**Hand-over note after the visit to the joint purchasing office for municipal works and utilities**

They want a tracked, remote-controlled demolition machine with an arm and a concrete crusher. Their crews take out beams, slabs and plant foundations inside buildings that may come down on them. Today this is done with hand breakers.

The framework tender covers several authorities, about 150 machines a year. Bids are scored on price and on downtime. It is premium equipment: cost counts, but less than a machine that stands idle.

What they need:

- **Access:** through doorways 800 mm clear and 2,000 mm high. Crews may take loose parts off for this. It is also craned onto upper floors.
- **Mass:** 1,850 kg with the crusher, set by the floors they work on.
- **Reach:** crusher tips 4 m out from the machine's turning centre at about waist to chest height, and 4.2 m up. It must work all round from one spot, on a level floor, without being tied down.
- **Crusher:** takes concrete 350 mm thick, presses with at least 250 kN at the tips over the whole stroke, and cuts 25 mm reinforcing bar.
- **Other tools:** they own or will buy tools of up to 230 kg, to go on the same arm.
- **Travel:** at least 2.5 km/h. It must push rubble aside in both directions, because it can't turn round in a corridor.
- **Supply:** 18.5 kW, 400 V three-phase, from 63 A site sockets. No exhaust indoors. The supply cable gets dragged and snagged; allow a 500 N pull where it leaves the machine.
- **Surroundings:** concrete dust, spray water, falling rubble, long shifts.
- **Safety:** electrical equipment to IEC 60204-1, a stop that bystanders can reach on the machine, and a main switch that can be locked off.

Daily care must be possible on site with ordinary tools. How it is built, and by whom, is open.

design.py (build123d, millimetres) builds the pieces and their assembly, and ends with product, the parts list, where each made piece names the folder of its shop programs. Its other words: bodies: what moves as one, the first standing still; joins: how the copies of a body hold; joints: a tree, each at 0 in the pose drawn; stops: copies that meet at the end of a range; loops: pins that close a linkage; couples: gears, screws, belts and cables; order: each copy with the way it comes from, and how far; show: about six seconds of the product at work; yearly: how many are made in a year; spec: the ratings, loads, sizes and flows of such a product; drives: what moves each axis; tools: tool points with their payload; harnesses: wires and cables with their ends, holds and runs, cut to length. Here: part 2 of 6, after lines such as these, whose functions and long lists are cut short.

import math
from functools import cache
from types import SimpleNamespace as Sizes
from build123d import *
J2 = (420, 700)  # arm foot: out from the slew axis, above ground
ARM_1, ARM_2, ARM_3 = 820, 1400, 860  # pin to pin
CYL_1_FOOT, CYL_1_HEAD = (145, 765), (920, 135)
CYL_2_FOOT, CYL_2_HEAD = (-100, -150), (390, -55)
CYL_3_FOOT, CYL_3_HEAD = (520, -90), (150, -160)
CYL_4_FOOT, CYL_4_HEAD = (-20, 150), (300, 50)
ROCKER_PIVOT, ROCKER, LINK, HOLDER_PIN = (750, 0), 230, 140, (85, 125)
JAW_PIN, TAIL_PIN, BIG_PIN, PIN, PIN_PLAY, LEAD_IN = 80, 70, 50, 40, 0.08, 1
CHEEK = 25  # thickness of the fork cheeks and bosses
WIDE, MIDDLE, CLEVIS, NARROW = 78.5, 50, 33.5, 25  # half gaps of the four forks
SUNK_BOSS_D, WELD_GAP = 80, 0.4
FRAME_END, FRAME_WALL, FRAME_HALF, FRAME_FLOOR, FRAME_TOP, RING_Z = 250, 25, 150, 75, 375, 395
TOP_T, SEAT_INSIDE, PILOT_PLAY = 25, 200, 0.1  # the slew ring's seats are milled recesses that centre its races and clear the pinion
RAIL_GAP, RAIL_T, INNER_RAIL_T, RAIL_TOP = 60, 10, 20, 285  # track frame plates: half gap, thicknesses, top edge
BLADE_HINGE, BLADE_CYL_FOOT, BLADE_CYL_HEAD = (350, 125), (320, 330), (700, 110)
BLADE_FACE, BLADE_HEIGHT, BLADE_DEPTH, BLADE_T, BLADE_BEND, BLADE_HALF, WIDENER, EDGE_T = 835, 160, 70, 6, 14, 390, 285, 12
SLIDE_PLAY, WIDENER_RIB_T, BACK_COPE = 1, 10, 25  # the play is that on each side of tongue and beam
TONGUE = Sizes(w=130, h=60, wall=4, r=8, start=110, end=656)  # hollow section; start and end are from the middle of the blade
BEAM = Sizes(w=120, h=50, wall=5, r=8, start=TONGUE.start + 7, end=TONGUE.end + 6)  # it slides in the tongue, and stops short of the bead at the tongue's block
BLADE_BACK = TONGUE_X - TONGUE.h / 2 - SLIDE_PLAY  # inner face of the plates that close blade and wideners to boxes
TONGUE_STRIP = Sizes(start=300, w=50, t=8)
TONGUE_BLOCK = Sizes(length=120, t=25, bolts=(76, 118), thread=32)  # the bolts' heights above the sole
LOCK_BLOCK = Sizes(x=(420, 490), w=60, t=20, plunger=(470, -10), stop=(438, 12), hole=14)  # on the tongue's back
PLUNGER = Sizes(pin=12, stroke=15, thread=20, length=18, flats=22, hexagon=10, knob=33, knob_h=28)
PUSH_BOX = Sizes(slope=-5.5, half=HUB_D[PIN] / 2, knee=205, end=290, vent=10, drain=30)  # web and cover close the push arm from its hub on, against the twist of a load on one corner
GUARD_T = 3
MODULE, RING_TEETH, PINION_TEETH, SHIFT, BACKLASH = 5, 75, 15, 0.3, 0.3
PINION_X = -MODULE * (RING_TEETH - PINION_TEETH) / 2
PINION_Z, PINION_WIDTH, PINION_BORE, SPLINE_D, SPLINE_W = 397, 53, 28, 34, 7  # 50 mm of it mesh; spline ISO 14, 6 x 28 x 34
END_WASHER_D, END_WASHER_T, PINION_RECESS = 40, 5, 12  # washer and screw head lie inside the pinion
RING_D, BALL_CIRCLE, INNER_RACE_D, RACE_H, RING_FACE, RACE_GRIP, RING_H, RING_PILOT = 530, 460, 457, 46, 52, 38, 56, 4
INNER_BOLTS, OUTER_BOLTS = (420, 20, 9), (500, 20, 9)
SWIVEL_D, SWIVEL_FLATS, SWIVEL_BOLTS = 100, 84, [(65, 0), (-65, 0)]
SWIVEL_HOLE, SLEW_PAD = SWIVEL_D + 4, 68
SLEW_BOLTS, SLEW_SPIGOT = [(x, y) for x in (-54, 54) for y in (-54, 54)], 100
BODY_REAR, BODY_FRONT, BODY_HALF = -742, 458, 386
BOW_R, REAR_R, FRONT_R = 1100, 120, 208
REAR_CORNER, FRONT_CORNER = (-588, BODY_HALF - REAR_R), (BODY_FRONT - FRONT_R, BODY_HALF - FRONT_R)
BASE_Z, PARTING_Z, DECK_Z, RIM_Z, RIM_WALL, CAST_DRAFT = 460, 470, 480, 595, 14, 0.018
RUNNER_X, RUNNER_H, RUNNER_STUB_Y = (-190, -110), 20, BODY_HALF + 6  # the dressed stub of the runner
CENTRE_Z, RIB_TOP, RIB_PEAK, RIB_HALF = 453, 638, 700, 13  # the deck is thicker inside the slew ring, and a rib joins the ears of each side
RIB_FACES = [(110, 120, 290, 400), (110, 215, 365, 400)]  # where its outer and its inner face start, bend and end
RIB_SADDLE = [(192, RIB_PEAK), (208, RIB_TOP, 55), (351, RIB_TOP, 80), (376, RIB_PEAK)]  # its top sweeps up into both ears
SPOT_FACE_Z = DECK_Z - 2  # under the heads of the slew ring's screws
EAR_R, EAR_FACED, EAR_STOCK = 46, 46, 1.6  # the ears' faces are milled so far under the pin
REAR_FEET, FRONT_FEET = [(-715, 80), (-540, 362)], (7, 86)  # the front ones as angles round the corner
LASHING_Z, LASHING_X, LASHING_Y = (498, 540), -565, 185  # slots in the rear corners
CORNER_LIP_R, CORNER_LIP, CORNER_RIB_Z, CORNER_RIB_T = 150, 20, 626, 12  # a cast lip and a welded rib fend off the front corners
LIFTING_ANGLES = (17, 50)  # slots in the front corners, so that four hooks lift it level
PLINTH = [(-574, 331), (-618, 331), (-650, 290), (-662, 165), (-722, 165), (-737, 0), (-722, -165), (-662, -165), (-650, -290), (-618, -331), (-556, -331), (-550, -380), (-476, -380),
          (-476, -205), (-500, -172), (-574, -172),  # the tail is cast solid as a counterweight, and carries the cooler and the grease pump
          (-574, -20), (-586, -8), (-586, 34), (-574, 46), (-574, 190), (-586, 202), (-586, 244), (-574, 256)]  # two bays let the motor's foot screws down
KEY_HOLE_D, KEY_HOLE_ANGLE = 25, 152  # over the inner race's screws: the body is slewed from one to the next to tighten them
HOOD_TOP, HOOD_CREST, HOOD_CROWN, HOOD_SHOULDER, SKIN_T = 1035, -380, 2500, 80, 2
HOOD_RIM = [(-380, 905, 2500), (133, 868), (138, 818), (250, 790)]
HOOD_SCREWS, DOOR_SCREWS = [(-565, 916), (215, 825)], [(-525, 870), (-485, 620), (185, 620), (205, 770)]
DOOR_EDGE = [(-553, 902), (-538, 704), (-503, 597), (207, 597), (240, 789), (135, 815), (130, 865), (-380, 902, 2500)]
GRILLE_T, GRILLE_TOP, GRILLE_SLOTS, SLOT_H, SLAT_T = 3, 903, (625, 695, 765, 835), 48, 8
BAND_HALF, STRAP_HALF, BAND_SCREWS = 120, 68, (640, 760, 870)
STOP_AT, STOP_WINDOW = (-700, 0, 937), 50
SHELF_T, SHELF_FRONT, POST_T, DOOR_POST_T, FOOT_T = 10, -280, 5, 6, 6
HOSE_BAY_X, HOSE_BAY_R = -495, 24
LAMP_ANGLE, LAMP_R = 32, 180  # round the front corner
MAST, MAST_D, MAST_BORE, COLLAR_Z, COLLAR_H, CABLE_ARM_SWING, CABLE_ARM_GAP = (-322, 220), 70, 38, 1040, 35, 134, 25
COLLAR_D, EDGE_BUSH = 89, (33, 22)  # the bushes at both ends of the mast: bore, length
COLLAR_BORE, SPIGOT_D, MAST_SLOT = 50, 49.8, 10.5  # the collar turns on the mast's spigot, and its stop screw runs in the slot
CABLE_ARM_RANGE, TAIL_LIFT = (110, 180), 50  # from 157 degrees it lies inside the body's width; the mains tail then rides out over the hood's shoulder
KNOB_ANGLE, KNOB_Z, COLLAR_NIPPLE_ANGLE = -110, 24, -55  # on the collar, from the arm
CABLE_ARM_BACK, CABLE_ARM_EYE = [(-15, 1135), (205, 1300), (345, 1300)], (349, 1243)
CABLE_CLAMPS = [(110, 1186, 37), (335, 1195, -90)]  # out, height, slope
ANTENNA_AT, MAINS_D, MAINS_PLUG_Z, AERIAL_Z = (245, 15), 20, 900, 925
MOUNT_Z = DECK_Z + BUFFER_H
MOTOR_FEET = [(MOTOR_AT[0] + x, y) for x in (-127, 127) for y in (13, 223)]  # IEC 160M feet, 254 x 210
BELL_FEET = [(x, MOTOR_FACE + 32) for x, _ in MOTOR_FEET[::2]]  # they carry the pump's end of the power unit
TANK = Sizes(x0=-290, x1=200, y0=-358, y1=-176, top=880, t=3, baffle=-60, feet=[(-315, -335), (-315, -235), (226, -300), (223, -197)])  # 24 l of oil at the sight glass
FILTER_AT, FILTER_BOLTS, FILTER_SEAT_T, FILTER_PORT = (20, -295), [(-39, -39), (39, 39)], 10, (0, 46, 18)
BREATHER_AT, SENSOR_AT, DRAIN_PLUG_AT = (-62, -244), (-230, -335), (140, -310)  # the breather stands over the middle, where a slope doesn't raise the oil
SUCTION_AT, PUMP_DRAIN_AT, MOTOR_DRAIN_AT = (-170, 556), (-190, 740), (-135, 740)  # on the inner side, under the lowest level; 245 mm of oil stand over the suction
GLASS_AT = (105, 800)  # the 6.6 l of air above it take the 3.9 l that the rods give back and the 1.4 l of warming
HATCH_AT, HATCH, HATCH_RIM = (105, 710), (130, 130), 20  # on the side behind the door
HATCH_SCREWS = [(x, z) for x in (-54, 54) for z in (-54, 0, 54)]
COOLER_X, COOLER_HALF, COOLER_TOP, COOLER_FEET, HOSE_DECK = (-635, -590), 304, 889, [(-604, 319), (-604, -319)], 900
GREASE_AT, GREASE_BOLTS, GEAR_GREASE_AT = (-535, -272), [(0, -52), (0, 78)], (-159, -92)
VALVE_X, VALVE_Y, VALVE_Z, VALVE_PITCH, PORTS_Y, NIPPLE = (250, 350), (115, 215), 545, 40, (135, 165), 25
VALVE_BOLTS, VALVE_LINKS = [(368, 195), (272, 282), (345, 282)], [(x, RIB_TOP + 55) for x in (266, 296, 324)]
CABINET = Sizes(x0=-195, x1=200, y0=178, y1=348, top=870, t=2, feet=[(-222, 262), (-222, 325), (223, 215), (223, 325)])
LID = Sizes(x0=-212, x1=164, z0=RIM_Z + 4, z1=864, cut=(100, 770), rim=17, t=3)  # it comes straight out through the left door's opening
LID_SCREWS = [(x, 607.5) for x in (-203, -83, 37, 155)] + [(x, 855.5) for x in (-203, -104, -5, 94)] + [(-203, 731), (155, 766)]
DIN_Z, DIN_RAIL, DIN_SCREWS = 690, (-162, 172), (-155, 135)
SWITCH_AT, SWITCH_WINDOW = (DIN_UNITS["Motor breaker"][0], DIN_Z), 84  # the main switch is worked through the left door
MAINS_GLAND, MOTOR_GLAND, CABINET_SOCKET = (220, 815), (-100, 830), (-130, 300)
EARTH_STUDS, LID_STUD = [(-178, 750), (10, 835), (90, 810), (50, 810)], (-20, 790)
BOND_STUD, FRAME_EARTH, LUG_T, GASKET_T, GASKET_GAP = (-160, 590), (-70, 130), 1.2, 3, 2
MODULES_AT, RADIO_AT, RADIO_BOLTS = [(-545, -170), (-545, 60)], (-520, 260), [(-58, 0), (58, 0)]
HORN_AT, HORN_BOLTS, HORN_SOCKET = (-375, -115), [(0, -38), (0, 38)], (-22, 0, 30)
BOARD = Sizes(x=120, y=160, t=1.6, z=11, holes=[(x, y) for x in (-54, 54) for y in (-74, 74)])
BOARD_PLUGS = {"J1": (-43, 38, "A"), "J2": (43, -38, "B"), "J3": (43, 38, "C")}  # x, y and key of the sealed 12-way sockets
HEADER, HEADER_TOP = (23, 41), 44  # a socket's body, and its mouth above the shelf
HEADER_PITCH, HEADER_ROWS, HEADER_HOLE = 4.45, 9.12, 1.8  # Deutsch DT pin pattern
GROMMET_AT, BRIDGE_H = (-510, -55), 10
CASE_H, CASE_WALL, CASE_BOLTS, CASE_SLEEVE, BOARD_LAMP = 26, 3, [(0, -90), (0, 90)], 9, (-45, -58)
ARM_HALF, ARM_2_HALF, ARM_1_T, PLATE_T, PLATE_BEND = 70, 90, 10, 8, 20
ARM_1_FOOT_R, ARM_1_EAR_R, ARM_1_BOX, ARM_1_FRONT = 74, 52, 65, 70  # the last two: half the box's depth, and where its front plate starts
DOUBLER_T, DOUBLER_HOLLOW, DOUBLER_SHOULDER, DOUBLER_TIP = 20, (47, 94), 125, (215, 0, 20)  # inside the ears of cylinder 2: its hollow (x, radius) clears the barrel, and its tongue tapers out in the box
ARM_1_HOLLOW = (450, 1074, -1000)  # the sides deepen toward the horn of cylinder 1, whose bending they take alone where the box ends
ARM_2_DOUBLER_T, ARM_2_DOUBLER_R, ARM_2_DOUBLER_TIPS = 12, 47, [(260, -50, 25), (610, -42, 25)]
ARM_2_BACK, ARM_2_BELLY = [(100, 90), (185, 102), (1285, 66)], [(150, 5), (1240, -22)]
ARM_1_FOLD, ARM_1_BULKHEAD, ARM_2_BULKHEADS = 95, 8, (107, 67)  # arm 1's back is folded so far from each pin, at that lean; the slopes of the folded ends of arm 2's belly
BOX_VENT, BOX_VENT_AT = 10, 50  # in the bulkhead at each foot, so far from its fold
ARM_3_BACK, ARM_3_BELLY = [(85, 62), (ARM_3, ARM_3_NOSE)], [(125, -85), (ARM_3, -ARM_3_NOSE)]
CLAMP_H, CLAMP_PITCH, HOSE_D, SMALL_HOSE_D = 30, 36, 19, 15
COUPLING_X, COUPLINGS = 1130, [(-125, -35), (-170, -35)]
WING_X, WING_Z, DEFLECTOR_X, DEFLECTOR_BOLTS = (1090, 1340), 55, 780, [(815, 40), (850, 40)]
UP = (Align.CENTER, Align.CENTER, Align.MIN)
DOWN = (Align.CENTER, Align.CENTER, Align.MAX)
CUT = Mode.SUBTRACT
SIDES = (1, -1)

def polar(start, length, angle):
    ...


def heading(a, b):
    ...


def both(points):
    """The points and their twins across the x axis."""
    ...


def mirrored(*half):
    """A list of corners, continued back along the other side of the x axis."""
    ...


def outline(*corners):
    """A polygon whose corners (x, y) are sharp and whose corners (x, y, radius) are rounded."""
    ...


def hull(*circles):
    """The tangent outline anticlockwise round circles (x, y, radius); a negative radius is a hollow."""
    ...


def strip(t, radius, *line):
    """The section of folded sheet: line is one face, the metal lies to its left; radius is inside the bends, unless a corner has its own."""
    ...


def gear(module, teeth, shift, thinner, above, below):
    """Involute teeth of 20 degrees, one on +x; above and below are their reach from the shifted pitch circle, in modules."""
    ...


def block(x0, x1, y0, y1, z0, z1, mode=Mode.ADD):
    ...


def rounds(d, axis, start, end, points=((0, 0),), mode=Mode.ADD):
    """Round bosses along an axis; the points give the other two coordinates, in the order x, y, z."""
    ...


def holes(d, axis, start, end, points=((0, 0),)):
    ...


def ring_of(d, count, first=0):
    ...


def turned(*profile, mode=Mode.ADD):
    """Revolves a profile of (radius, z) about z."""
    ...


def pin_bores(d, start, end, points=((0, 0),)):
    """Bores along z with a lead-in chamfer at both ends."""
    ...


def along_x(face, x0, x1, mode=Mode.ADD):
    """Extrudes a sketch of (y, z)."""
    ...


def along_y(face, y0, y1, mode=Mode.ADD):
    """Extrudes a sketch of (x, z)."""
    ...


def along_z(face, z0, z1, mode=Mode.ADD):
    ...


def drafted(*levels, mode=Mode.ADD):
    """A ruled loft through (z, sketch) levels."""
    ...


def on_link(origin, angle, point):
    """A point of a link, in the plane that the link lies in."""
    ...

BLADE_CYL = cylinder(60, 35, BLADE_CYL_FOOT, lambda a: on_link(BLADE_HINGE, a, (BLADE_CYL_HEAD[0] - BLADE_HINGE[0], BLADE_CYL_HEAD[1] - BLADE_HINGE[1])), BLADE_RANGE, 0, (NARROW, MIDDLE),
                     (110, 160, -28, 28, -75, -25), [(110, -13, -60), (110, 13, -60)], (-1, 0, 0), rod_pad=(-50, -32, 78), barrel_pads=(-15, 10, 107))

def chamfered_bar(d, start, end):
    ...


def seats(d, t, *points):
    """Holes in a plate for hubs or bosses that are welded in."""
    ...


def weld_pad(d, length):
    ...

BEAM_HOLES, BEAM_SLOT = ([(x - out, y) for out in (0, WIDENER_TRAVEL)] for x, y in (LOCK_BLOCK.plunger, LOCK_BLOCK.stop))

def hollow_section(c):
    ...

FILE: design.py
def make_tongue_strip():
    """Above and below the tongue it bears in the blade's mouth, and keeps the tongue's own mouth from spreading; its bevel leads it in"""
    c = TONGUE_STRIP
    with BuildPart() as bar:
        along_y(outline((c.start, 0), (TONGUE.end, 0), (TONGUE.end, c.t), (c.start + c.t, c.t)), -c.w / 2, c.w / 2)
    return bar.part


def make_tongue_block():
    """It closes the tongue's inner end, with its seams dressed flush, and takes the two bolts; z = 0 lies on the dozer plate, and x runs upward"""
    c = TONGUE_BLOCK
    with BuildPart() as end:
        block(-c.length / 2, c.length / 2, -c.t / 2, c.t / 2, 0, TONGUE.h)
        holes(12, "z", 0, c.thread, [(z - BLADE_HEIGHT / 2, 0) for z in c.bolts])
    return end.part


def make_lock_block():
    """It carries the index plunger and the stop screw"""
    c = LOCK_BLOCK
    with BuildPart() as pad:
        block(*c.x, -c.w / 2, c.w / 2, 0, c.t)
        holes(PLUNGER.thread, "z", 0, c.t, [c.plunger])
        holes(10, "z", 0, c.t, [c.stop])
    return pad.part


def make_widener_beam():
    """The plunger drops into one hole at each width, and the stop screw runs in the slot"""
    with BuildPart() as beam:
        add(hollow_section(BEAM))
        holes(LOCK_BLOCK.hole, "z", 0, BEAM.h, BEAM_HOLES)
        along_z(hull(*((*end, LOCK_BLOCK.hole / 2) for end in BEAM_SLOT)), 0, BEAM.h, CUT)
    return beam.part


def make_widener_rib():
    """It closes the widener's outer end, and joins it to its beam"""
    face, top = BLADE_FACE - BLADE_T, BLADE_HEIGHT - BLADE_T
    with BuildPart() as rib:
        along_z(outline((BLADE_BACK, BLADE_T), (face, BLADE_T, BLADE_BEND), (face, top, BLADE_BEND), (BLADE_BACK, top)), 0, WIDENER_RIB_T)
    return rib.part


def make_wear_strip():
    with BuildPart() as edge:
        block(-BLADE_HALF, BLADE_HALF, 0, 55, 0, EDGE_T)
    return edge.part


def make_push_arm():
    back = BLADE_FACE - BLADE_T
    with BuildPart() as arm:
        along_z(hull((*BLADE_HINGE, 50), (back, 28, 0), (back, 132, 0), (*BLADE_CYL_HEAD, 42)), 0, CHEEK)
        seats(PIN, CHEEK, BLADE_HINGE)
        pin_bores(PIN, 0, CHEEK, [BLADE_CYL_HEAD])
    return arm.part


def make_push_arm_web():
    """It runs from the hub, at the origin, to the dozer plate"""
    slope = math.radians(PUSH_BOX.slope)
    length = (BLADE_FACE - BLADE_T - BLADE_HINGE[0] - PUSH_BOX.half * math.sin(slope)) / math.cos(slope)
    with BuildPart() as web, Locations((0, 0, -PUSH_BOX.half)):
        block(0, length, -MIDDLE, MIDDLE, -PLATE_T, 0)
        for d, x in ((PUSH_BOX.vent, PUSH_BOX.end), (PUSH_BOX.drain, length)):
            holes(d, "z", -PLATE_T, 0, [(x - d, 0)])
    return web.part


def make_push_arm_cover():
    """It folds down onto the web ahead of the cylinder's eye"""
    with BuildPart() as cover:
        along_y(strip(PLATE_T, PLATE_BEND, (0, PUSH_BOX.half), (PUSH_BOX.knee, PUSH_BOX.half), (PUSH_BOX.end, -PUSH_BOX.half)), -MIDDLE, MIDDLE)
    return cover.part


def make_dozer_gusset():
    with BuildPart() as gusset:
        along_z(outline((0, 15), (0, 150), (-15, 150), (-150, 15), (-150, 0), (-15, 0)), -RAIL_T / 2, RAIL_T / 2)
    return gusset.part


def guard_section(half, depth, chamfer_size):
    """A channel with chamfered shoulders, open downward; z = 0 is the underside of its back."""
    return strip(GUARD_T, 4, (-half, -depth), (-half, -chamfer_size), (chamfer_size - half, 0), (half - chamfer_size, 0), (half, -chamfer_size), (half, -depth))


def make_upper_guard():
    with BuildPart() as guard:
        along_x(guard_section(84, 82, 30), -30, 150)
        holes(9, "z", 0, GUARD_T, [(x, 0) for x in BLADE_CYL.barrel_pads[:2]])
    return guard.part


def make_lower_guard():
    """It rides on the rod's eye and slides under the upper guard."""
    with BuildPart() as guard:
        along_x(guard_section(78, 85, 28), -325, 10)
        along_y(outline((11, -46), (-40, -46), (-170, -86), (11, -86)), -90, 90, CUT)
        holes(9, "z", 0, GUARD_T, [(x, 0) for x in BLADE_CYL.rod_pad[:2]])
    return guard.part


# ---------------------------------------------------------------- slew drive
def spline(reach, half):
    """The corners of six straight ribs."""
    return [on_link((0, 0), 60 * k, p) for k in range(6) for p in ((reach, -half), (reach, half), (half * math.sqrt(3), half))]


PINION_SPLINE = spline(SPLINE_D / 2, SPLINE_W / 2)


def pinion_bores():
    holes(END_WASHER_D + 2, "z", 0, PINION_RECESS)
    pin_bores(PINION_BORE, PINION_RECESS, PINION_WIDTH)


def make_pinion():
    with BuildPart() as pinion:
        along_z(gear(MODULE, PINION_TEETH, SHIFT, BACKLASH, 1, 1.25), 0, PINION_WIDTH)
        fillet(pinion.edges().filter_by(Axis.Z).sort_by_distance((0, 0, 0))[:2 * PINION_TEETH], 0.38 * MODULE)  # the hob's tip radius
        pinion_bores()
        along_z(outline(*PINION_SPLINE), 0, PINION_WIDTH, CUT)
    return pinion.part


def make_end_washer():
    with BuildPart() as washer:
        rounds(END_WASHER_D, "z", 0, END_WASHER_T)
        holes(11, "z", 0, END_WASHER_T)
    return washer.part


# ---------------------------------------------------------------- baseplate
BOW = (BODY_REAR + BOW_R, 0)
EARS = [(J2, WIDE, BIG_PIN), (CYL_1_FOOT, MIDDLE, PIN)]
COVER_FEET = both(REAR_FEET + [polar(FRONT_CORNER, FRONT_R - 24, a) for a in FRONT_FEET])
BUFFERS, PLINTH_SCREWS = MOTOR_FEET + BELL_FEET + TANK.feet + CABINET.feet, COOLER_FEET + [on_link(GREASE_AT, 0, p) for p in GREASE_BOLTS]
KEY_HOLE = polar((0, 0), INNER_BOLTS[0] / 2, KEY_HOLE_ANGLE)


def plan(grow):
    """The body seen from above, grown outward from the covers' inner face."""
    (rear_x, rear_y), (front_x, front_y) = REAR_CORNER, FRONT_CORNER
    return hull((*BOW, BOW_R + grow), (rear_x, -rear_y, REAR_R + grow), (front_x, -front_y, FRONT_R + grow), (front_x, front_y, FRONT_R + grow), (rear_x, rear_y, REAR_R + grow))


def lashing_slot(s):
    """The plan of a slot round a rear corner: a hook takes the rim above it."""
    return outline((LASHING_X, s * 420), (-770, s * 420, 120), (-770, s * LASHING_Y), (-690, s * LASHING_Y), (-690, s * 335, 80), (LASHING_X, s * 335))


def corner_sector(first, last):
    return outline(FRONT_CORNER, *(polar(FRONT_CORNER, 2 * FRONT_R, a) for a in (first, (first + last) / 2, last)))


def lifting_slot(s):
    """The same round a front corner."""
    corner, (first, last) = (FRONT_CORNER[0], s * FRONT_CORNER[1]), LIFTING_ANGLES
    return outline(*(polar(corner, FRONT_R + out, s * a) for out, a in ((-58, first), (48, first), (48, last), (-58, last))))


def square(x, y):
    return outline(*mirrored((-x, y), (x, y)))


def rib_plan(s, half):
    """The rib steps out from the ear of cylinder 1 to that of arm 1."""
    return outline(*((x, s * (gap + CHEEK / 2 + k * half)) for k, face in zip(SIDES, RIB_FACES) for x, gap in [*zip(face, (MIDDLE, MIDDLE, WIDE, WIDE))][::k]))


@cache
def baseplate_casting(stock=0):
    """As it leaves the sand, with that much stock on the slew motor's pad."""
    lean = CAST_DRAFT * (RIM_Z - DECK_Z)
    with BuildPart() as casting:
        drafted((BASE_Z, plan(-4)), (PARTING_Z, plan(5.5)), (RIM_Z, plan(3)))
        with Locations(*[(x, y, PARTING_Z) for x, y in both([polar(FRONT_CORNER, FRONT_R + CORNER_LIP - CORNER_LIP_R, 45)])]):
            Cone(CORNER_LIP_R - 9.5, CORNER_LIP_R, PARTING_Z - BASE_Z, align=DOWN)
            Cone(CORNER_LIP_R, CORNER_LIP_R - 2, LASHING_Z[0] - PARTING_Z, align=UP)
        drafted((DECK_Z, plan(-RIM_WALL - 5)), (DECK_Z + 6, plan(3 - RIM_WALL - lean)), (RIM_Z, plan(3 - RIM_WALL)), mode=CUT)
        with Locations(*[(x, y, DECK_Z) for x, y in COVER_FEET]):
            Cone(17 + lean, 17, RIM_Z - DECK_Z, align=UP)
        crest = outline(*PLINTH)
        drafted((DECK_Z, offset(crest, lean, kind=Kind.INTERSECTION, mode=Mode.PRIVATE).face()), (RIM_Z, crest))
        with Locations((0, 0, BASE_Z)):  # boss for the ring's seat
            drop = BASE_Z - RING_Z - RING_H + RING_PILOT
            Cone(RING_D / 2 + 12, RING_D / 2 + 12 + drop, drop, align=DOWN)
        with Locations((0, 0, CENTRE_Z)):
            Cone(BALL_CIRCLE / 2 + drop, BALL_CIRCLE / 2, drop, align=DOWN, mode=CUT)
        for pin, gap, heel, toe in ((J2, WIDE, 300, 462), (CYL_1_FOOT, MIDDLE, 45, 215)):  # ears of arm 1 and cylinder 1
            top, inner, outer = pin[1] + EAR_R + 1, gap - EAR_STOCK, gap + CHEEK + EAR_STOCK
            spread = CAST_DRAFT * (top - PARTING_Z)
            for s in SIDES:
                with BuildPart():
                    along_y(hull((heel, PARTING_Z, 0), (toe + 10, PARTING_Z, 0), (*pin, EAR_R)), s * 30, s * 130)
                    along_x(outline((s * (inner - spread), PARTING_Z), (s * (outer + spread), PARTING_Z), (s * outer, top), (s * inner, top)), 0, 500, Mode.INTERSECT)
                with Locations(((heel + toe) / 2 - 4, s * (gap + CHEEK / 2))):  # the root is blended into the deck
                    add(extrude(Plane.XY.offset(DECK_Z) * square((toe - heel) / 2, (outer - inner) / 2 + spread + 4), 5, taper=45, mode=Mode.PRIVATE))
        for s in SIDES:
            with BuildPart():
                drafted(*[(z, rib_plan(s, RIB_HALF + CAST_DRAFT * (RIB_PEAK - z))) for z in (PARTING_Z, RIB_PEAK)])
                along_y(outline(*RIB_SADDLE), -130, 130, CUT)
        notch = [(z, outline(*mirrored((500, half), (412 - half, half, 10)))) for z, half in ((BASE_Z, 72.6), (PARTING_Z, 72.1), (RIM_Z + 1, 74.2))]
        drafted(*notch, mode=CUT)  # the foot of arm 1 swings through it
        if stock:
            extrude(Pos(PINION_X, 0, DECK_Z) * square(SLEW_PAD + stock, SLEW_PAD + stock), stock, taper=45)
        for x, d in ((0, SWIVEL_HOLE), (PINION_X, SLEW_SPIGOT)):
            r = d / 2 - 6
            revolve(Plane.XZ * outline((x, CENTRE_Z), (x + r + 1, CENTRE_Z), (x + r, PARTING_Z), (x + r + 1, DECK_Z + stock), (x, DECK_Z + stock)), Axis((x, 0, 0), (0, 0, 1)), mode=CUT)
    return casting.part


def make_baseplate():
    with BuildPart() as base:
        add(baseplate_casting())
        for s in SIDES:
            along_z(lashing_slot(s), *LASHING_Z, CUT)
            along_z(lifting_slot(s), *LASHING_Z, CUT)
        for (x, z), gap, d in EARS:
            for y0, y1 in ((-gap, gap), (gap + CHEEK, gap + 2 * CHEEK), (-gap - 2 * CHEEK, -gap - CHEEK)):
                block(x - 90, x + 90, y0, y1, z - EAR_FACED, z + 60, CUT)
            holes(d, "y", -130, 130, [(x, z)])
        block(*RUNNER_X, BODY_HALF, RUNNER_STUB_Y, PARTING_Z, PARTING_Z + RUNNER_H)
        under = RING_Z + RING_H
        holes(RING_D + PILOT_PLAY, "z", under - RING_PILOT, under)  # milled in one set-up with the slew motor's seat, it sets the gears' centre distance
        holes(KEY_HOLE_D, "z", under, DECK_Z, [KEY_HOLE])
        holes(13.5, "z", under, DECK_Z, ring_of(*OUTER_BOLTS))
        holes(20, "z", SPOT_FACE_Z, DECK_Z, ring_of(*OUTER_BOLTS))
        holes(SWIVEL_HOLE, "z", under, DECK_Z)
        holes(SLEW_SPIGOT, "z", under, DECK_Z, [(PINION_X, 0)])
        holes(12, "z", under, DECK_Z, [(PINION_X + x, y) for x, y in SLEW_BOLTS])
        holes(10, "z", under - RING_PILOT, DECK_Z, SWIVEL_BOLTS + [GEAR_GREASE_AT] + BUFFERS + both(VALVE_BOLTS))
        holes(6, "z", DECK_Z - 18, DECK_Z, [FRAME_EARTH])
        holes(45, "z", under, DECK_Z, [DRAIN_PLUG_AT])  # a socket reaches the tank's drain plug from below
        holes(10, "z", RIM_Z - 25, RIM_Z, COVER_FEET + PLINTH_SCREWS)
    return base.part


# ---------------------------------------------------------------- hood and doors
@cache
def hood_form(grow):
    """A crowned top with round shoulders, on the body's plan."""
    with BuildPart() as form:
        along_z(plan(grow), HOOD_RIM[-1][1] - 20 + grow, HOOD_TOP + 10)
        with Locations((HOOD_CREST, 0, HOOD_TOP - SKIN_T - HOOD_CROWN)):
            Sphere(HOOD_CROWN + grow, rotation=(90, 0, 0), mode=Mode.INTERSECT)
        fillet(form.faces().filter_by(GeomType.SPHERE).edges(), HOOD_SHOULDER + grow)
    return form.part


def make_hood():
    with BuildPart() as hood:
        add(hood_form(SKIN_T))
        add(hood_form(0), mode=CUT)
        along_y(outline((-800, HOOD_RIM[0][1]), *HOOD_RIM, (500, HOOD_RIM[-1][1]), (500, 700), (-800, 700)), -400, 400, CUT)
        mast_slot = [(-174, 190, 80), (*polar(MAST, 68, 105), 46), (*polar(MAST, 68, 195), 46), (-167, 75, 15)]  # the hood lifts off past the cable arm, swung over it with its stop screw out
        along_z(outline((500, 190), *mast_slot, (-330, 75, 50), (-330, -75, 50), (-210, -75, 60), (-110, -190, 80), (500, -190)), 700, 1100, CUT)  # the arm folds back into it
        block(-800, -700, -STOP_WINDOW - 5, STOP_WINDOW + 5, 890, STOP_AT[2] + 35, CUT)
        holes(6.6, "y", -400, 400, HOOD_SCREWS)
    return hood.part


def door_form(grow):
    """All that lies inside the right door's face: flat, with a sunk panel that deepens toward the top and the front, where it draws air under the hood."""
    def panel(out):
        return outline((-490 - out, 200, 20 + out), (-455 - out, -185 - out, 20 + out), (-30 + out, -185 - out, 20 + out), (-30 + out, 200, 20 + out))

    floor, shrink = Location((48, 860, grow - 20), (-3.5, 0.6, 0)), grow * math.tan(math.radians(17.5))
    with BuildPart() as form:
        block(-600, 300, 550, 950, -60, grow)
        loft([floor * panel(-shrink), floor * Pos(0, 0, 35) * panel(50 - shrink)], ruled=True, mode=CUT)
    return form.part


@cache
def make_right_door():
    with BuildPart() as door:
        add(door_form(SKIN_T))
        add(door_form(0), mode=CUT)
        along_z(outline(*DOOR_EDGE), -50, 10, Mode.INTERSECT)
        holes(6.6, "z", -5, 5, DOOR_SCREWS)
    return door.part


def other_hand(part, plane):
    with BuildPart() as twin:
        add(part)
        mirror(about=plane, mode=Mode.REPLACE)
    return twin.part


def make_left_door():
    with BuildPart() as door:
        add(other_hand(make_right_door(), Plane.XY))
        holes(SWITCH_WINDOW, "z", -10, 50, [SWITCH_AT])
    return door.part


# ---------------------------------------------------------------- rear guard: grille, slats, foot, shelf, posts and band
def grille_window(s, trim=0):
    """The plan of one side's openings, with ends square to the sheet."""
    corner, inner, outer = (REAR_CORNER[0], s * REAR_CORNER[1]), s * (173.4 - trim / 10), s * (125 + trim)
    return outline(polar(BOW, BOW_R - 45, inner), polar(BOW, BOW_R + 45, inner), (-790, s * 400), polar(corner, REAR_R + 45, outer), corner)


def grille_tie(s, half):
    """A narrow bar holds the slots' webs on the flat between the two rolled radii"""
    return Pos(REAR_CORNER[0], s * REAR_CORNER[1]) * Rot(0, 0, s * 168.5) * Pos(REAR_R + GRILLE_T - 20, s * 12) * square(20.3, half)


def make_grille():
    with BuildPart() as shell:
        along_z(plan(GRILLE_T), RIM_Z, GRILLE_TOP)
        along_z(plan(0), RIM_Z, GRILLE_TOP, CUT)
        along_y(outline((-557, 915), (-541, 704), (-503, 588), (500, 588), (500, 915)), -400, 400, CUT)
        for s in SIDES:
            for z in GRILLE_SLOTS:
                for window in (grille_window(s) - grille_tie(s, 4)).faces():
                    along_z(window, z, z + SLOT_H, CUT)
        holes(6.6, "x", -800, -700, [(0, z) for z in BAND_SCREWS])
    return shell.part


def make_band_strip():
    """It gives the tail band's screws their thread behind the grille"""
    with BuildPart() as bar:
        block(-12, 12, BAND_SCREWS[0] - 15, BAND_SCREWS[-1] + 15, 0, PLATE_T)
        holes(6, "z", 0, PLATE_T, [(0, z) for z in BAND_SCREWS])
    return bar.part


def make_grille_slat():
    with BuildPart() as slat:
        with BuildSketch(Plane.XY.offset(-SLAT_T / 2)):
            add(plan(GRILLE_T + 8.5))
            add(grille_tie(1, 5), mode=CUT)
            add(plan(-24), mode=CUT)
            add(grille_window(1, 1), mode=Mode.INTERSECT)
        extrude(amount=SLAT_T)
    return slat.part


def make_grille_foot():
    with BuildPart() as foot:
        along_z(plan(0), 0, FOOT_T)
        along_z(plan(-40), 0, FOOT_T, CUT)
        block(REAR_FEET[1][0] + 18, 500, -400, 400, 0, FOOT_T, CUT)
        holes(11, "z", 0, FOOT_T, both(REAR_FEET))
    return foot.part


SHELF_SCREWS = [on_link(at, 0, p) for at, bolts in ((RADIO_AT, RADIO_BOLTS), (HORN_AT, HORN_BOLTS)) for p in bolts]

def make_shelf():
    with BuildPart() as shelf:
        along_z(plan(0), 0, SHELF_T)
        along_z(outline(*mirrored((500, 400), (REAR_CORNER[0], 400), (REAR_CORNER[0], BODY_HALF - DOOR_POST_T), (-500, BODY_HALF - DOOR_POST_T), (-470, 350), (SHELF_FRONT, 350, 20))), 0, SHELF_T, CUT)
        along_z(outline((-470, -400), (0, -400), (0, -170), (-470, -170, 20)), 0, SHELF_T, CUT)  # the pump's hoses rise through it
        along_z(hull(*((x, COOLER_PORTS[1][1], HOSE_BAY_R) for x in (HOSE_BAY_X, 0))), 0, SHELF_T, CUT)  # and the cooler's clears the edge in this bay
        holes(MAST_BORE + 1, "z", 0, SHELF_T, [MAST])
        holes(32, "z", 0, SHELF_T, [GROMMET_AT])
        holes(20, "z", 0, SHELF_T, both(REAR_FEET))  # the key reaches the foot screws
        holes(6, "z", 0, SHELF_T, [on_link(at, 0, p) for at in MODULES_AT for p in CASE_BOLTS] + SHELF_SCREWS)
    return shelf.part


def make_air_baffle():
    """It shuts the gap beside the cooler, so that the hot air leaves by the grille and doesn't come round again"""
    with BuildPart() as baffle:
        Box(BODY_HALF - DOOR_POST_T - COOLER_HALF - 4, GRILLE_TOP - SHELF_T - RIM_Z - 15, GRILLE_T, align=(Align.MAX, Align.MAX, Align.CENTER))
    return baffle.part


def make_rear_post():
    foot = RIM_Z + FOOT_T
    with BuildPart() as post:
        along_z(outline((REAR_CORNER[0], foot), (-468, foot), (-468, 640, 10), (-500, 700, 30), (-500, 900, 8), (-545, 928, 8), (REAR_CORNER[0], 928)), 0, DOOR_POST_T)
        holes(6, "z", 0, DOOR_POST_T, HOOD_SCREWS[:1] + DOOR_SCREWS[:2])
    return post.part


def band(t, lift, half):
    """A strap up the tail and over the hood's shoulder, lifted off them by lift, with a window for the stop button."""
    x, radius = BODY_REAR - GRILLE_T, HOOD_SHOULDER + SKIN_T
    corner, centre = (x - lift, 1013 + 0.9 * lift), (x + radius, 938.5)
    with BuildPart() as strap:
        along_y(strip(t, radius + lift, (x - lift, RIM_Z + 2), corner, polar(corner, 200 - 4 * lift, 5.5)), -half, half)
        along_y(outline((-800, GRILLE_TOP + 2), (centre[0], GRILLE_TOP + 2), centre, polar(centre, 150, 158)), -STOP_WINDOW, STOP_WINDOW, CUT)
        holes(6.6, "x", -800, -700, [(0, z) for z in BAND_SCREWS])
    return strap.part


def make_tail_band():
    return band(4, 0, BAND_HALF)


def make_tail_strap():
    return band(6, 4, STRAP_HALF)


def make_stop_pocket():
    x = STOP_AT[0]
    with BuildPart() as pocket:
        along_z(strip(SKIN_T, 2, (x - 30, STOP_WINDOW), (x, STOP_WINDOW), (x, -STOP_WINDOW), (x - 30, -STOP_WINDOW)), GRILLE_TOP, STOP_AT[2] + 31)
        holes(22.3, "x", x - 5, x + 5, [STOP_AT[1:]])  # IEC 60947-5-1 panel hole
    return pocket.part


# ---------------------------------------------------------------- front corners
@cache
def make_left_corner():
    top = HOOD_RIM[-1][1] - 3
    with BuildPart() as cover:
        along_z(plan(GRILLE_T), RIM_Z, top)
        along_z(plan(0), RIM_Z, top, CUT)
        along_y(outline((210, RIM_Z), (500, RIM_Z), (500, top), (243, top)), 190, 400, Mode.INTERSECT)
        along_z(corner_sector(LAMP_ANGLE - 8, LAMP_ANGLE + 8), RIM_Z + 18, RIM_Z + 76, CUT)  # lamp window
    return cover.part


def make_right_corner():
    return other_hand(make_left_corner(), Plane.XZ)


def make_corner_rib():
    """It runs out toward the flank, and so keeps within the body's width."""
    with BuildPart() as rib:
        with BuildSketch():
            add(plan(CORNER_LIP))
            add(plan(GRILLE_T), mode=CUT)
            add(corner_sector(LAMP_ANGLE + 10, 78), mode=Mode.INTERSECT)
            add(square(500, RUNNER_STUB_Y), mode=Mode.INTERSECT)
        extrude(amount=CORNER_RIB_T / 2, both=True)
    return rib.part


def make_corner_foot():
    with BuildPart() as foot:
        along_z(plan(0), -FOOT_T / 2, FOOT_T / 2)
        along_z(plan(-44), -FOOT_T, FOOT_T, CUT)
        block(232, 500, 184, 400, -FOOT_T, FOOT_T, Mode.INTERSECT)
        holes(11, "z", -FOOT_T, FOOT_T, COVER_FEET[4::2])
        holes(9, "z", -FOOT_T, FOOT_T, [polar(FRONT_CORNER, LAMP_R, LAMP_ANGLE)])
    return foot.part


def make_front_post():
    foot = RIM_Z + FOOT_T
    with BuildPart() as post:
        along_z(outline((168, foot), (FRONT_CORNER[0], foot), (FRONT_CORNER[0], 840, 8), (190, 840, 8)), 0, DOOR_POST_T)
        holes(6, "z", 0, DOOR_POST_T, HOOD_SCREWS[1:] + DOOR_SCREWS[2:])
    return post.part


# ---------------------------------------------------------------- cable arm
MAST_TURN, MAST_SWING = sum(CABLE_ARM_RANGE) / 2, (CABLE_ARM_RANGE[1] - CABLE_ARM_RANGE[0]) / 2
MAST_SLOT_Z, MAST_SLOT_FLOOR = COLLAR_Z + COLLAR_H / 2, 15


def make_mast():
    """The mains cable and the aerial lead go down inside it. The slot toward +x holds the arm down, and its drilled ends stop the arm before the cable twists."""
    top, r, spigot = COLLAR_Z + COLLAR_H - 1, MAST_BORE / 2, SPIGOT_D / 2
    with BuildPart() as mast:
        turned((r, GRILLE_TOP), (MAST_D / 2, GRILLE_TOP), (MAST_D / 2, COLLAR_Z), (spigot, COLLAR_Z), (spigot, top - 1), (spigot - 1, top), (r, top))
        with Locations(Rot(0, 0, -MAST_TURN)):
            holes(22, "x", -MAST_D, 0, [(0, AERIAL_Z)])
        with Locations(*[Rot(0, 0, s * MAST_SWING) for s in SIDES]):
            holes(MAST_SLOT, "x", 0, MAST_D, [(0, MAST_SLOT_Z)])
        block(MAST_SLOT_FLOOR, MAST_D, -MAST_D, MAST_D, MAST_SLOT_Z - MAST_SLOT / 2, MAST_SLOT_Z + MAST_SLOT / 2, CUT)
    return mast.part


def make_mast_collar():
    with BuildPart() as collar:
        chamfered_bar(COLLAR_D, 0, COLLAR_H)
        pin_bores(COLLAR_BORE, 0, COLLAR_H)
        for d, angle, z in ((10, 0, COLLAR_H / 2), (8, KNOB_ANGLE, KNOB_Z), (6, COLLAR_NIPPLE_ANGLE, COLLAR_H / 2)):  # stop screw, clamping knob, grease nipple
            with Locations(Rot(0, 0, angle)):
                holes(d, "x", 0, COLLAR_D, [(0, z)])
    return collar.part


def make_cable_arm_side():
    foot = COLLAR_Z + COLLAR_H
    with BuildPart() as side:
        along_z(outline((-30, foot), (30, foot), (125, 1125, 25), (142, 1175, 20), (225, 1245, 40), (295, 1245, 15), (305, 1182, 10), (365, 1182, 10), (365, 1305, 30), (203, 1305, 40), (-45, 1120, 30)), 0, POST_T)
        holes(6.6, "z", 0, POST_T, [polar(c, 17, c[2] + a) for c in CABLE_CLAMPS for a in (90, -90)])
        holes(16, "z", 0, POST_T, [CABLE_ARM_EYE])  # the supply cable's strain relief hooks into it
    return side.part


def make_cable_arm_back():
    with BuildPart() as back:
        along_y(strip(4, 8, *reversed(CABLE_ARM_BACK)), -CABLE_ARM_GAP, CABLE_ARM_GAP)
        holes(10.5, "z", 1290, 1310, [ANTENNA_AT])
        with BuildSketch(Plane(link_frame(HERE, CABLE_ARM_BACK[0], heading(*CABLE_ARM_BACK[:2])))), Locations((65, 0)):
            SlotOverall(36, 14)
        extrude(amount=10, both=True, mode=CUT)
    return back.part


# ---------------------------------------------------------------- oil tank and cabinet
def make_tank_shell():
    floor = MOUNT_Z + POST_T
    with BuildPart() as shell:
        along_y(strip(TANK.t, 4, (TANK.x1, floor), (TANK.x1, TANK.top), (TANK.x0, TANK.top), (TANK.x0, floor)), TANK.y0 + TANK.t, TANK.y1 - TANK.t)
        holes(72, "z", TANK.top - TANK.t, TANK.top, [FILTER_AT])
        holes(22, "z", TANK.top - TANK.t, TANK.top, [BREATHER_AT, SENSOR_AT])
    return shell.part


def tank_side(*ports):
    floor = MOUNT_Z + POST_T
    along_z(outline((TANK.x0, floor), (TANK.x1, floor), (TANK.x1, TANK.top, 7), (TANK.x0, TANK.top, 7)), 0, TANK.t)
    holes(22, "z", 0, TANK.t, ports)


def hatch_outline(inset):
    return outline(*mirrored((inset - HATCH[0] / 2, HATCH[1] / 2 - inset, 12), (HATCH[0] / 2 - inset, HATCH[1] / 2 - inset, 12)))


def make_tank_inner_side():
    with BuildPart() as side:
        tank_side(PUMP_DRAIN_AT, MOTOR_DRAIN_AT)
        holes(32, "z", 0, TANK.t, [SUCTION_AT])
    return side.part


def make_tank_outer_side():
    with BuildPart() as side:
        tank_side(GLASS_AT)
        along_z(Pos(*HATCH_AT) * hatch_outline(HATCH_RIM), 0, TANK.t, CUT)  # the tank is cleaned through it
    return side.part


def hatch_plate(t, hole, opening=True):
    with BuildPart() as plate:
        along_z(hatch_outline(0), 0, t)
        if opening:
            along_z(hatch_outline(HATCH_RIM), 0, t, CUT)
        holes(hole, "z", 0, t, HATCH_SCREWS)
    return plate.part


def make_hatch_flange():
    return hatch_plate(FILTER_SEAT_T, 6)


def make_hatch_gasket():
    return hatch_plate(GASKET_GAP, 6.6)


def make_hatch_cover():
    return hatch_plate(POST_T, 6.6, opening=False)


def make_tank_baffle():
    """The returning oil goes round it and sheds its air before the pump draws it"""
    with BuildPart() as baffle:
        block(TANK.y0 + 70, TANK.y1 - TANK.t, MOUNT_Z + POST_T, TANK.top - 25, 0, TANK.t)
    return baffle.part


def mounting_tabs(feet):
    for x, y in feet:
        along_z(hull((x, y, 20), (x / 2, y, 20)), 0, POST_T)
    holes(11, "z", 0, POST_T, feet)


def make_tank_floor():
    with BuildPart() as floor:
        block(TANK.x0 - 5, TANK.x1 + 5, TANK.y0 - 5, TANK.y1 + 5, 0, POST_T)
        mounting_tabs(TANK.feet)
        holes(22, "z", 0, POST_T, [DRAIN_PLUG_AT])
    return floor.part


def make_tank_boss():
    with BuildPart() as socket:
        chamfered_bar(34, 0, 12)
        holes(20, "z", 0, 12)  # port M20 x 1.5
    return socket.part


def make_filter_flange():
    with BuildPart() as flange:
        along_z(hull((*FILTER_BOLTS[0], 14), (0, 0, 46), (*FILTER_BOLTS[1], 14), (0, 0, 46)), 0, FILTER_SEAT_T)
        holes(72, "z", 0, FILTER_SEAT_T)
        holes(8, "z", 0, FILTER_SEAT_T, FILTER_BOLTS)
    return flange.part


def make_cabinet_shell():
    c = CABINET
    with BuildPart() as shell:
        along_z(strip(c.t, 2, (c.x0, c.y1), (c.x0, c.y0), (c.x1, c.y0), (c.x1, c.y1)), MOUNT_Z + POST_T, c.top - c.t)
        holes(6.4, "y", c.y0 - 5, c.y0 + 5, [(x, DIN_Z) for x in DIN_SCREWS])  # M5 clinch nuts
        holes(6, "y", c.y0 - 5, c.y0 + 5, EARTH_STUDS + [BOND_STUD])
        holes(32.3, "y", c.y0 - 5, c.y0 + 5, [MOTOR_GLAND])
        holes(32.3, "x", c.x0 - 5, c.x0 + 5, [MAINS_GLAND])
    return shell.part


def make_cabinet_floor():
    with BuildPart() as floor:
        block(CABINET.x0 - 4, CABINET.x1 + 4, CABINET.y0 - 4, CABINET.y1 + POST_T + 4, 0, POST_T)
        mounting_tabs(CABINET.feet)
    return floor.part


def make_cabinet_roof():
    with BuildPart() as roof:
        block(CABINET.x0, CABINET.x1, CABINET.y0, CABINET.y1 + POST_T, 0, CABINET.t)
        holes(32.3, "z", 0, CABINET.t, [CABINET_SOCKET])
    return roof.part


def lid_outline():
    return outline((LID.x0, LID.z0, 6), (LID.x1, LID.z0, 6), (LID.x1, LID.cut[1], 6), (LID.cut[0], LID.z1, 6), (LID.x0, LID.z1, 6))


def cabinet_window():
    x0, x1, z0, z1 = CABINET.x0 + 5, LID.x1 - LID.rim, LID.z0 + LID.rim, LID.z1 - LID.rim
    return outline((x0, z0, 4), (x1, z0, 4), (x1, LID.cut[1] - 6, 4), (LID.cut[0] - 11, z1, 4), (x0, z1, 4))


def make_cabinet_front():
    with BuildPart() as front:
        block(LID.x0, CABINET.x1, MOUNT_Z + POST_T, CABINET.top - CABINET.t, 0, POST_T)
        along_z(cabinet_window(), 0, POST_T, CUT)
        holes(5, "z", 0, POST_T, LID_SCREWS)
    return front.part


def make_cabinet_lid():
    with BuildPart() as lid:
        along_z(lid_outline(), 0, LID.t)
        holes(5.5, "z", 0, LID.t, LID_SCREWS)
        holes(6, "z", 0, LID.t, [LID_STUD])
        holes(22.3, "z", 0, LID.t, [SWITCH_AT])  # IEC 60947-5-1 panel hole
    return lid.part


def make_cabinet_gasket():
    """Closed-cell foam; the lid squeezes it by a third, down to its spacers."""
    with BuildPart() as gasket:
        along_z(lid_outline(), 0, GASKET_T)
        along_z(cabinet_window(), 0, GASKET_T, CUT)
        holes(8.5, "z", 0, GASKET_T, LID_SCREWS)
    return gasket.part


def make_tie_bridge():
    """Welded upright; a cable tie goes through it."""
    with BuildPart() as bridge:
        along_z(outline((-16, 0), (-6, 0), (-6, 5, 1.5), (6, 5, 1.5), (6, 0), (16, 0), (16, BRIDGE_H, 5), (-16, BRIDGE_H, 5)), -2, 2)
    return bridge.part


# ---------------------------------------------------------------- control modules
def header_pins(x, y):
    """Pins 1 to 6 of a socket run down its right row, and 7 to 12 up its left."""
    return [(x + s * HEADER_ROWS / 2, y + s * (2.5 - n) * HEADER_PITCH) for s in SIDES for n in range(6)]


def make_control_board():
    with BuildPart() as board:
        Box(BOARD.x, BOARD.y, BOARD.t, align=UP)
        holes(3.2, "z", 0, BOARD.t, BOARD.holes)
        holes(HEADER_HOLE, "z", 0, BOARD.t, [p for x, y, _ in BOARD_PLUGS.values() for p in header_pins(x, y)])
    return board.part


def case_outline():
    with BuildSketch() as face:
        RectangleRounded(BOARD.x + 2 + 2 * CASE_WALL, BOARD.y + 2 + 2 * CASE_WALL, 4)
        SlotCenterToCenter(math.dist(*CASE_BOLTS), 16, rotation=90)
    return face.sketch


def make_module_case():
    with BuildPart() as case:
        along_z(case_outline(), 0, CASE_H)
        block(-BOARD.x / 2 - 1, BOARD.x / 2 + 1, -BOARD.y / 2 - 1, BOARD.y / 2 + 1, CASE_WALL, CASE_H, CUT)
        rounds(7.5, "z", CASE_WALL, BOARD.z, BOARD.holes + [(s * (BOARD.x / 2 - 4), y) for s in SIDES for y in (-23, 23)])  # posts, and props beside the sockets
        holes(2.2, "z", 0, BOARD.z, BOARD.holes)
        holes(CASE_SLEEVE + 0.3, "z", 0, CASE_H, CASE_BOLTS)
    return case.part


def make_module_lid():
    """It is bonded all round to the case and to the flanges of the sockets, which seals the module."""
    with BuildPart() as lid:
        along_z(case_outline(), 0, CASE_WALL)
        with BuildSketch(), Locations(*[plug[:2] for plug in BOARD_PLUGS.values()]):
            RectangleRounded(HEADER[0] + 0.8, HEADER[1] + 0.8, 4.4)
        extrude(amount=CASE_WALL, mode=CUT)
        holes(CASE_SLEEVE + 0.3, "z", 0, CASE_WALL, CASE_BOLTS)
        holes(3.3, "z", 0, CASE_WALL, [BOARD_LAMP])
    return lid.part


def make_module_socket():
    """For a Deutsch DT plug; z = 0 is the shelf. Its potted pins are left out"""
    with BuildPart() as socket:
        for grow, z0, z1, mode in ((0, BOARD.z + BOARD.t, HEADER_TOP, Mode.ADD), (8, CASE_H - 3, CASE_H, Mode.ADD), (-6, HEADER_TOP - 14, HEADER_TOP, CUT)):
            with BuildSketch(Plane.XY.offset(z0)):
                RectangleRounded(HEADER[0] + grow, HEADER[1] + grow, 4 + grow / 2)
            extrude(amount=z1 - z0, mode=mode)
        block(-1, 1, -10, 10, HEADER_TOP - 14, HEADER_TOP)  # key
    return socket.part


# ---------------------------------------------------------------- arms: welded boxes (x along the link)
def make_arm_1_side():
    with BuildPart() as side:
        along_z(hull((0, 0, ARM_1_FOOT_R), (*CYL_2_FOOT, ARM_1_EAR_R), (150, -274, -200), (ARM_1, 0, 72), (*CYL_1_HEAD, 48), ARM_1_HOLLOW), 0, ARM_1_T)
        seats(BIG_PIN, ARM_1_T, (0, 0), (ARM_1, 0))
        seats(PIN, ARM_1_T, CYL_1_HEAD)
        holes(SUNK_BOSS_D + WELD_GAP, "z", 0, ARM_1_T, [CYL_2_FOOT])
    return side.part


def make_arm_1_doubler():
    """Welded all round to the side plate, and to the sunk boss and the hub: it takes the twist of cylinder 2's pin into the hub, and its push into the box"""
    half = ARM_1_BOX - PLATE_T - WELD_GAP
    with BuildPart() as doubler:
        along_z(hull((0, 0, ARM_1_FOOT_R - PLATE_T), (*CYL_2_FOOT, ARM_1_EAR_R), (DOUBLER_HOLLOW[0], -half - DOUBLER_HOLLOW[1], -DOUBLER_HOLLOW[1]),
                     (DOUBLER_SHOULDER, -half, 0), DOUBLER_TIP, (DOUBLER_SHOULDER, half, 0)), 0, DOUBLER_T)
        seats(BIG_PIN, DOUBLER_T, (0, 0))
        holes(SUNK_BOSS_D + WELD_GAP, "z", 0, DOUBLER_T, [CYL_2_FOOT])
    return doubler.part


def make_arm_1_front():
    with BuildPart() as front:
        block(ARM_1_FRONT, ARM_1 - ARM_1_FRONT, ARM_1_T - ARM_HALF, ARM_HALF - ARM_1_T, 0, PLATE_T)
    return front.part


def bulkhead_end(fold, way, plate):
    """The end of a bulkhead that is folded that way and stands on the plate opposite; plate is two points of its outer face, with the metal to their left."""
    square = heading(*plate) - 90
    lean = math.radians(way - square)
    depth = math.dist(fold, plate[0]) * math.cos(math.radians(heading(fold, plate[0]) - square)) - PLATE_T
    return polar(fold, (depth - PLATE_T * abs(math.sin(lean))) / math.cos(lean), way)


def box_vent(fold, way):
    """A hole through the bulkhead, so that the welded box breathes"""
    with Locations(Pos(fold[0], 0, fold[1]) * Rot(0, -way, 0)):
        holes(BOX_VENT, "z", -PLATE_T, PLATE_T, [(BOX_VENT_AT, 0)])


def make_arm_1_back():
    """Its folded ends are the box's bulkheads: they are welded to the front plate over their whole width, and take the twist of slewing into it."""
    fold, way = (ARM_1_FOLD, ARM_1_BOX), -90 - ARM_1_BULKHEAD
    x, z = bulkhead_end(fold, way, [(0, -ARM_1_BOX), (ARM_1, -ARM_1_BOX)])
    with BuildPart() as back:
        along_y(strip(PLATE_T, PLATE_BEND, (ARM_1 - x, z), (ARM_1 - ARM_1_FOLD, ARM_1_BOX), fold, (x, z)), ARM_1_T - ARM_HALF, ARM_HALF - ARM_1_T)
        box_vent(fold, way)
        for s in SIDES:
            block(0, DOUBLER_SHOULDER, s * (ARM_HALF - ARM_1_T - DOUBLER_T), s * ARM_HALF, -ARM_1_BOX, ARM_1_BOX, CUT)  # the doublers pass
    return back.part


def make_arm_2_side():
    with BuildPart() as side:
        along_z(hull((0, 0, 62), (*CYL_3_FOOT, 52), (770, -368, -300), (ARM_2, 4, 64), (120, 20, 90)), 0, PLATE_T)
        seats(BIG_PIN, PLATE_T, (0, 0), (ARM_2, 0))
        seats(PIN, PLATE_T, CYL_2_HEAD, CYL_3_FOOT)
        holes(8, "z", 0, PLATE_T, DEFLECTOR_BOLTS)
    return side.part


def make_arm_2_doubler():
    """Welded inside the side plate, above in one groove with the belly, and to the long bosses of cylinders 2 and 3: it takes the twist of their pins"""
    with BuildPart() as doubler:
        along_z(hull(ARM_2_DOUBLER_TIPS[0], (*CYL_3_FOOT, ARM_2_DOUBLER_R), ARM_2_DOUBLER_TIPS[1], (*CYL_2_HEAD, ARM_2_DOUBLER_R)), 0, ARM_2_DOUBLER_T)
        seats(PIN, ARM_2_DOUBLER_T, CYL_2_HEAD, CYL_3_FOOT)
    return doubler.part


def make_arm_2_back():
    with BuildPart() as back:
        along_y(strip(PLATE_T, PLATE_BEND, *reversed(ARM_2_BACK)), PLATE_T - ARM_2_HALF, ARM_2_HALF - PLATE_T)
    return back.part


def make_arm_2_belly():
    """Its folded ends are the box's bulkheads: they are welded to the back over their whole width, and take the twist of slewing into it."""
    foot, tip = (bulkhead_end(fold, way, (b, a)) for fold, way, a, b in zip(ARM_2_BELLY, ARM_2_BULKHEADS, ARM_2_BACK, ARM_2_BACK[1:]))
    with BuildPart() as belly:
        along_y(strip(PLATE_T, PLATE_BEND, foot, *ARM_2_BELLY, tip), PLATE_T - ARM_2_HALF, ARM_2_HALF - PLATE_T)
        box_vent(ARM_2_BELLY[0], ARM_2_BULKHEADS[0])
    return belly.part


def make_arm_3_side():
    with BuildPart() as side:
        along_z(hull((0, 0, 62), (*CYL_3_HEAD, 48), (480, -476, -400), (ARM_3, 0, 48), (215, 268, -200), (*CYL_4_FOOT, 48)), 0, PLATE_T)
        seats(BIG_PIN, PLATE_T, (0, 0))
        seats(PIN, PLATE_T, CYL_3_HEAD, CYL_4_FOOT, ROCKER_PIVOT, (ARM_3, 0))
    return side.part


def make_arm_3_back():
    with BuildPart() as back:
        block(0, round(math.dist(*ARM_3_BACK)), PLATE_T - ARM_HALF, ARM_HALF - PLATE_T, -PLATE_T, 0)
    return back.part


def make_arm_3_belly():
    slope = heading(*ARM_3_BELLY)
    with BuildPart() as belly:
        along_y(strip(PLATE_T, PLATE_BEND, (90, 46), *ARM_3_BELLY), PLATE_T - ARM_HALF, ARM_HALF - PLATE_T)
        with Locations(Pos(ROCKER_PIVOT[0], 0, 0) * Rot(0, -slope, 0)):
            holes(22, "z", -ARM_HALF, 0)  # the grease gun reaches the rocker's hub
    return belly.part


def make_tall_clamp_pad():
    return weld_pad(38, PORTS_Y[0] - CLAMP_H / 2 - ARM_HALF)


def make_clamp_pad():
    return weld_pad(38, PORTS_Y[0] - CLAMP_H / 2 - ARM_2_HALF)


def make_coupling_bracket():
    with BuildPart() as bracket:
        along_z(outline((-ARM_2_HALF, 20), (-198, -10, 12), (-198, -60, 12), (-ARM_2_HALF, -60)), 0, PLATE_T)
        holes(20.5, "z", 0, PLATE_T, COUPLINGS)
    return bracket.part


def make_wing_plate():
    """It keeps falling rubble off the couplings and hoses."""
    half = (WING_X[1] - WING_X[0]) / 2
    with BuildPart() as wing:
        along_x(strip(POST_T, 6, (0, 0), (38, 0), (76, -18)), -half, half)
    return wing.part


def make_deflector():
    """It stands on the back of arm 2 and stops rubble sliding down to the body."""
    with BuildPart() as plate:
        along_z(strip(POST_T, 6, (95, -ARM_2_HALF), (0, -ARM_2_HALF), (0, ARM_2_HALF), (95, ARM_2_HALF)), 20, 230)
        block(-10, 16, -100, 100, 20, 94, CUT)
        along_y(outline((96, 70), (96, 231), (32, 231)), -100, 100, CUT)
        holes(9, "y", -100, 100, [(x - DEFLECTOR_X, z) for x, z in DEFLECTOR_BOLTS])
    return plate.part
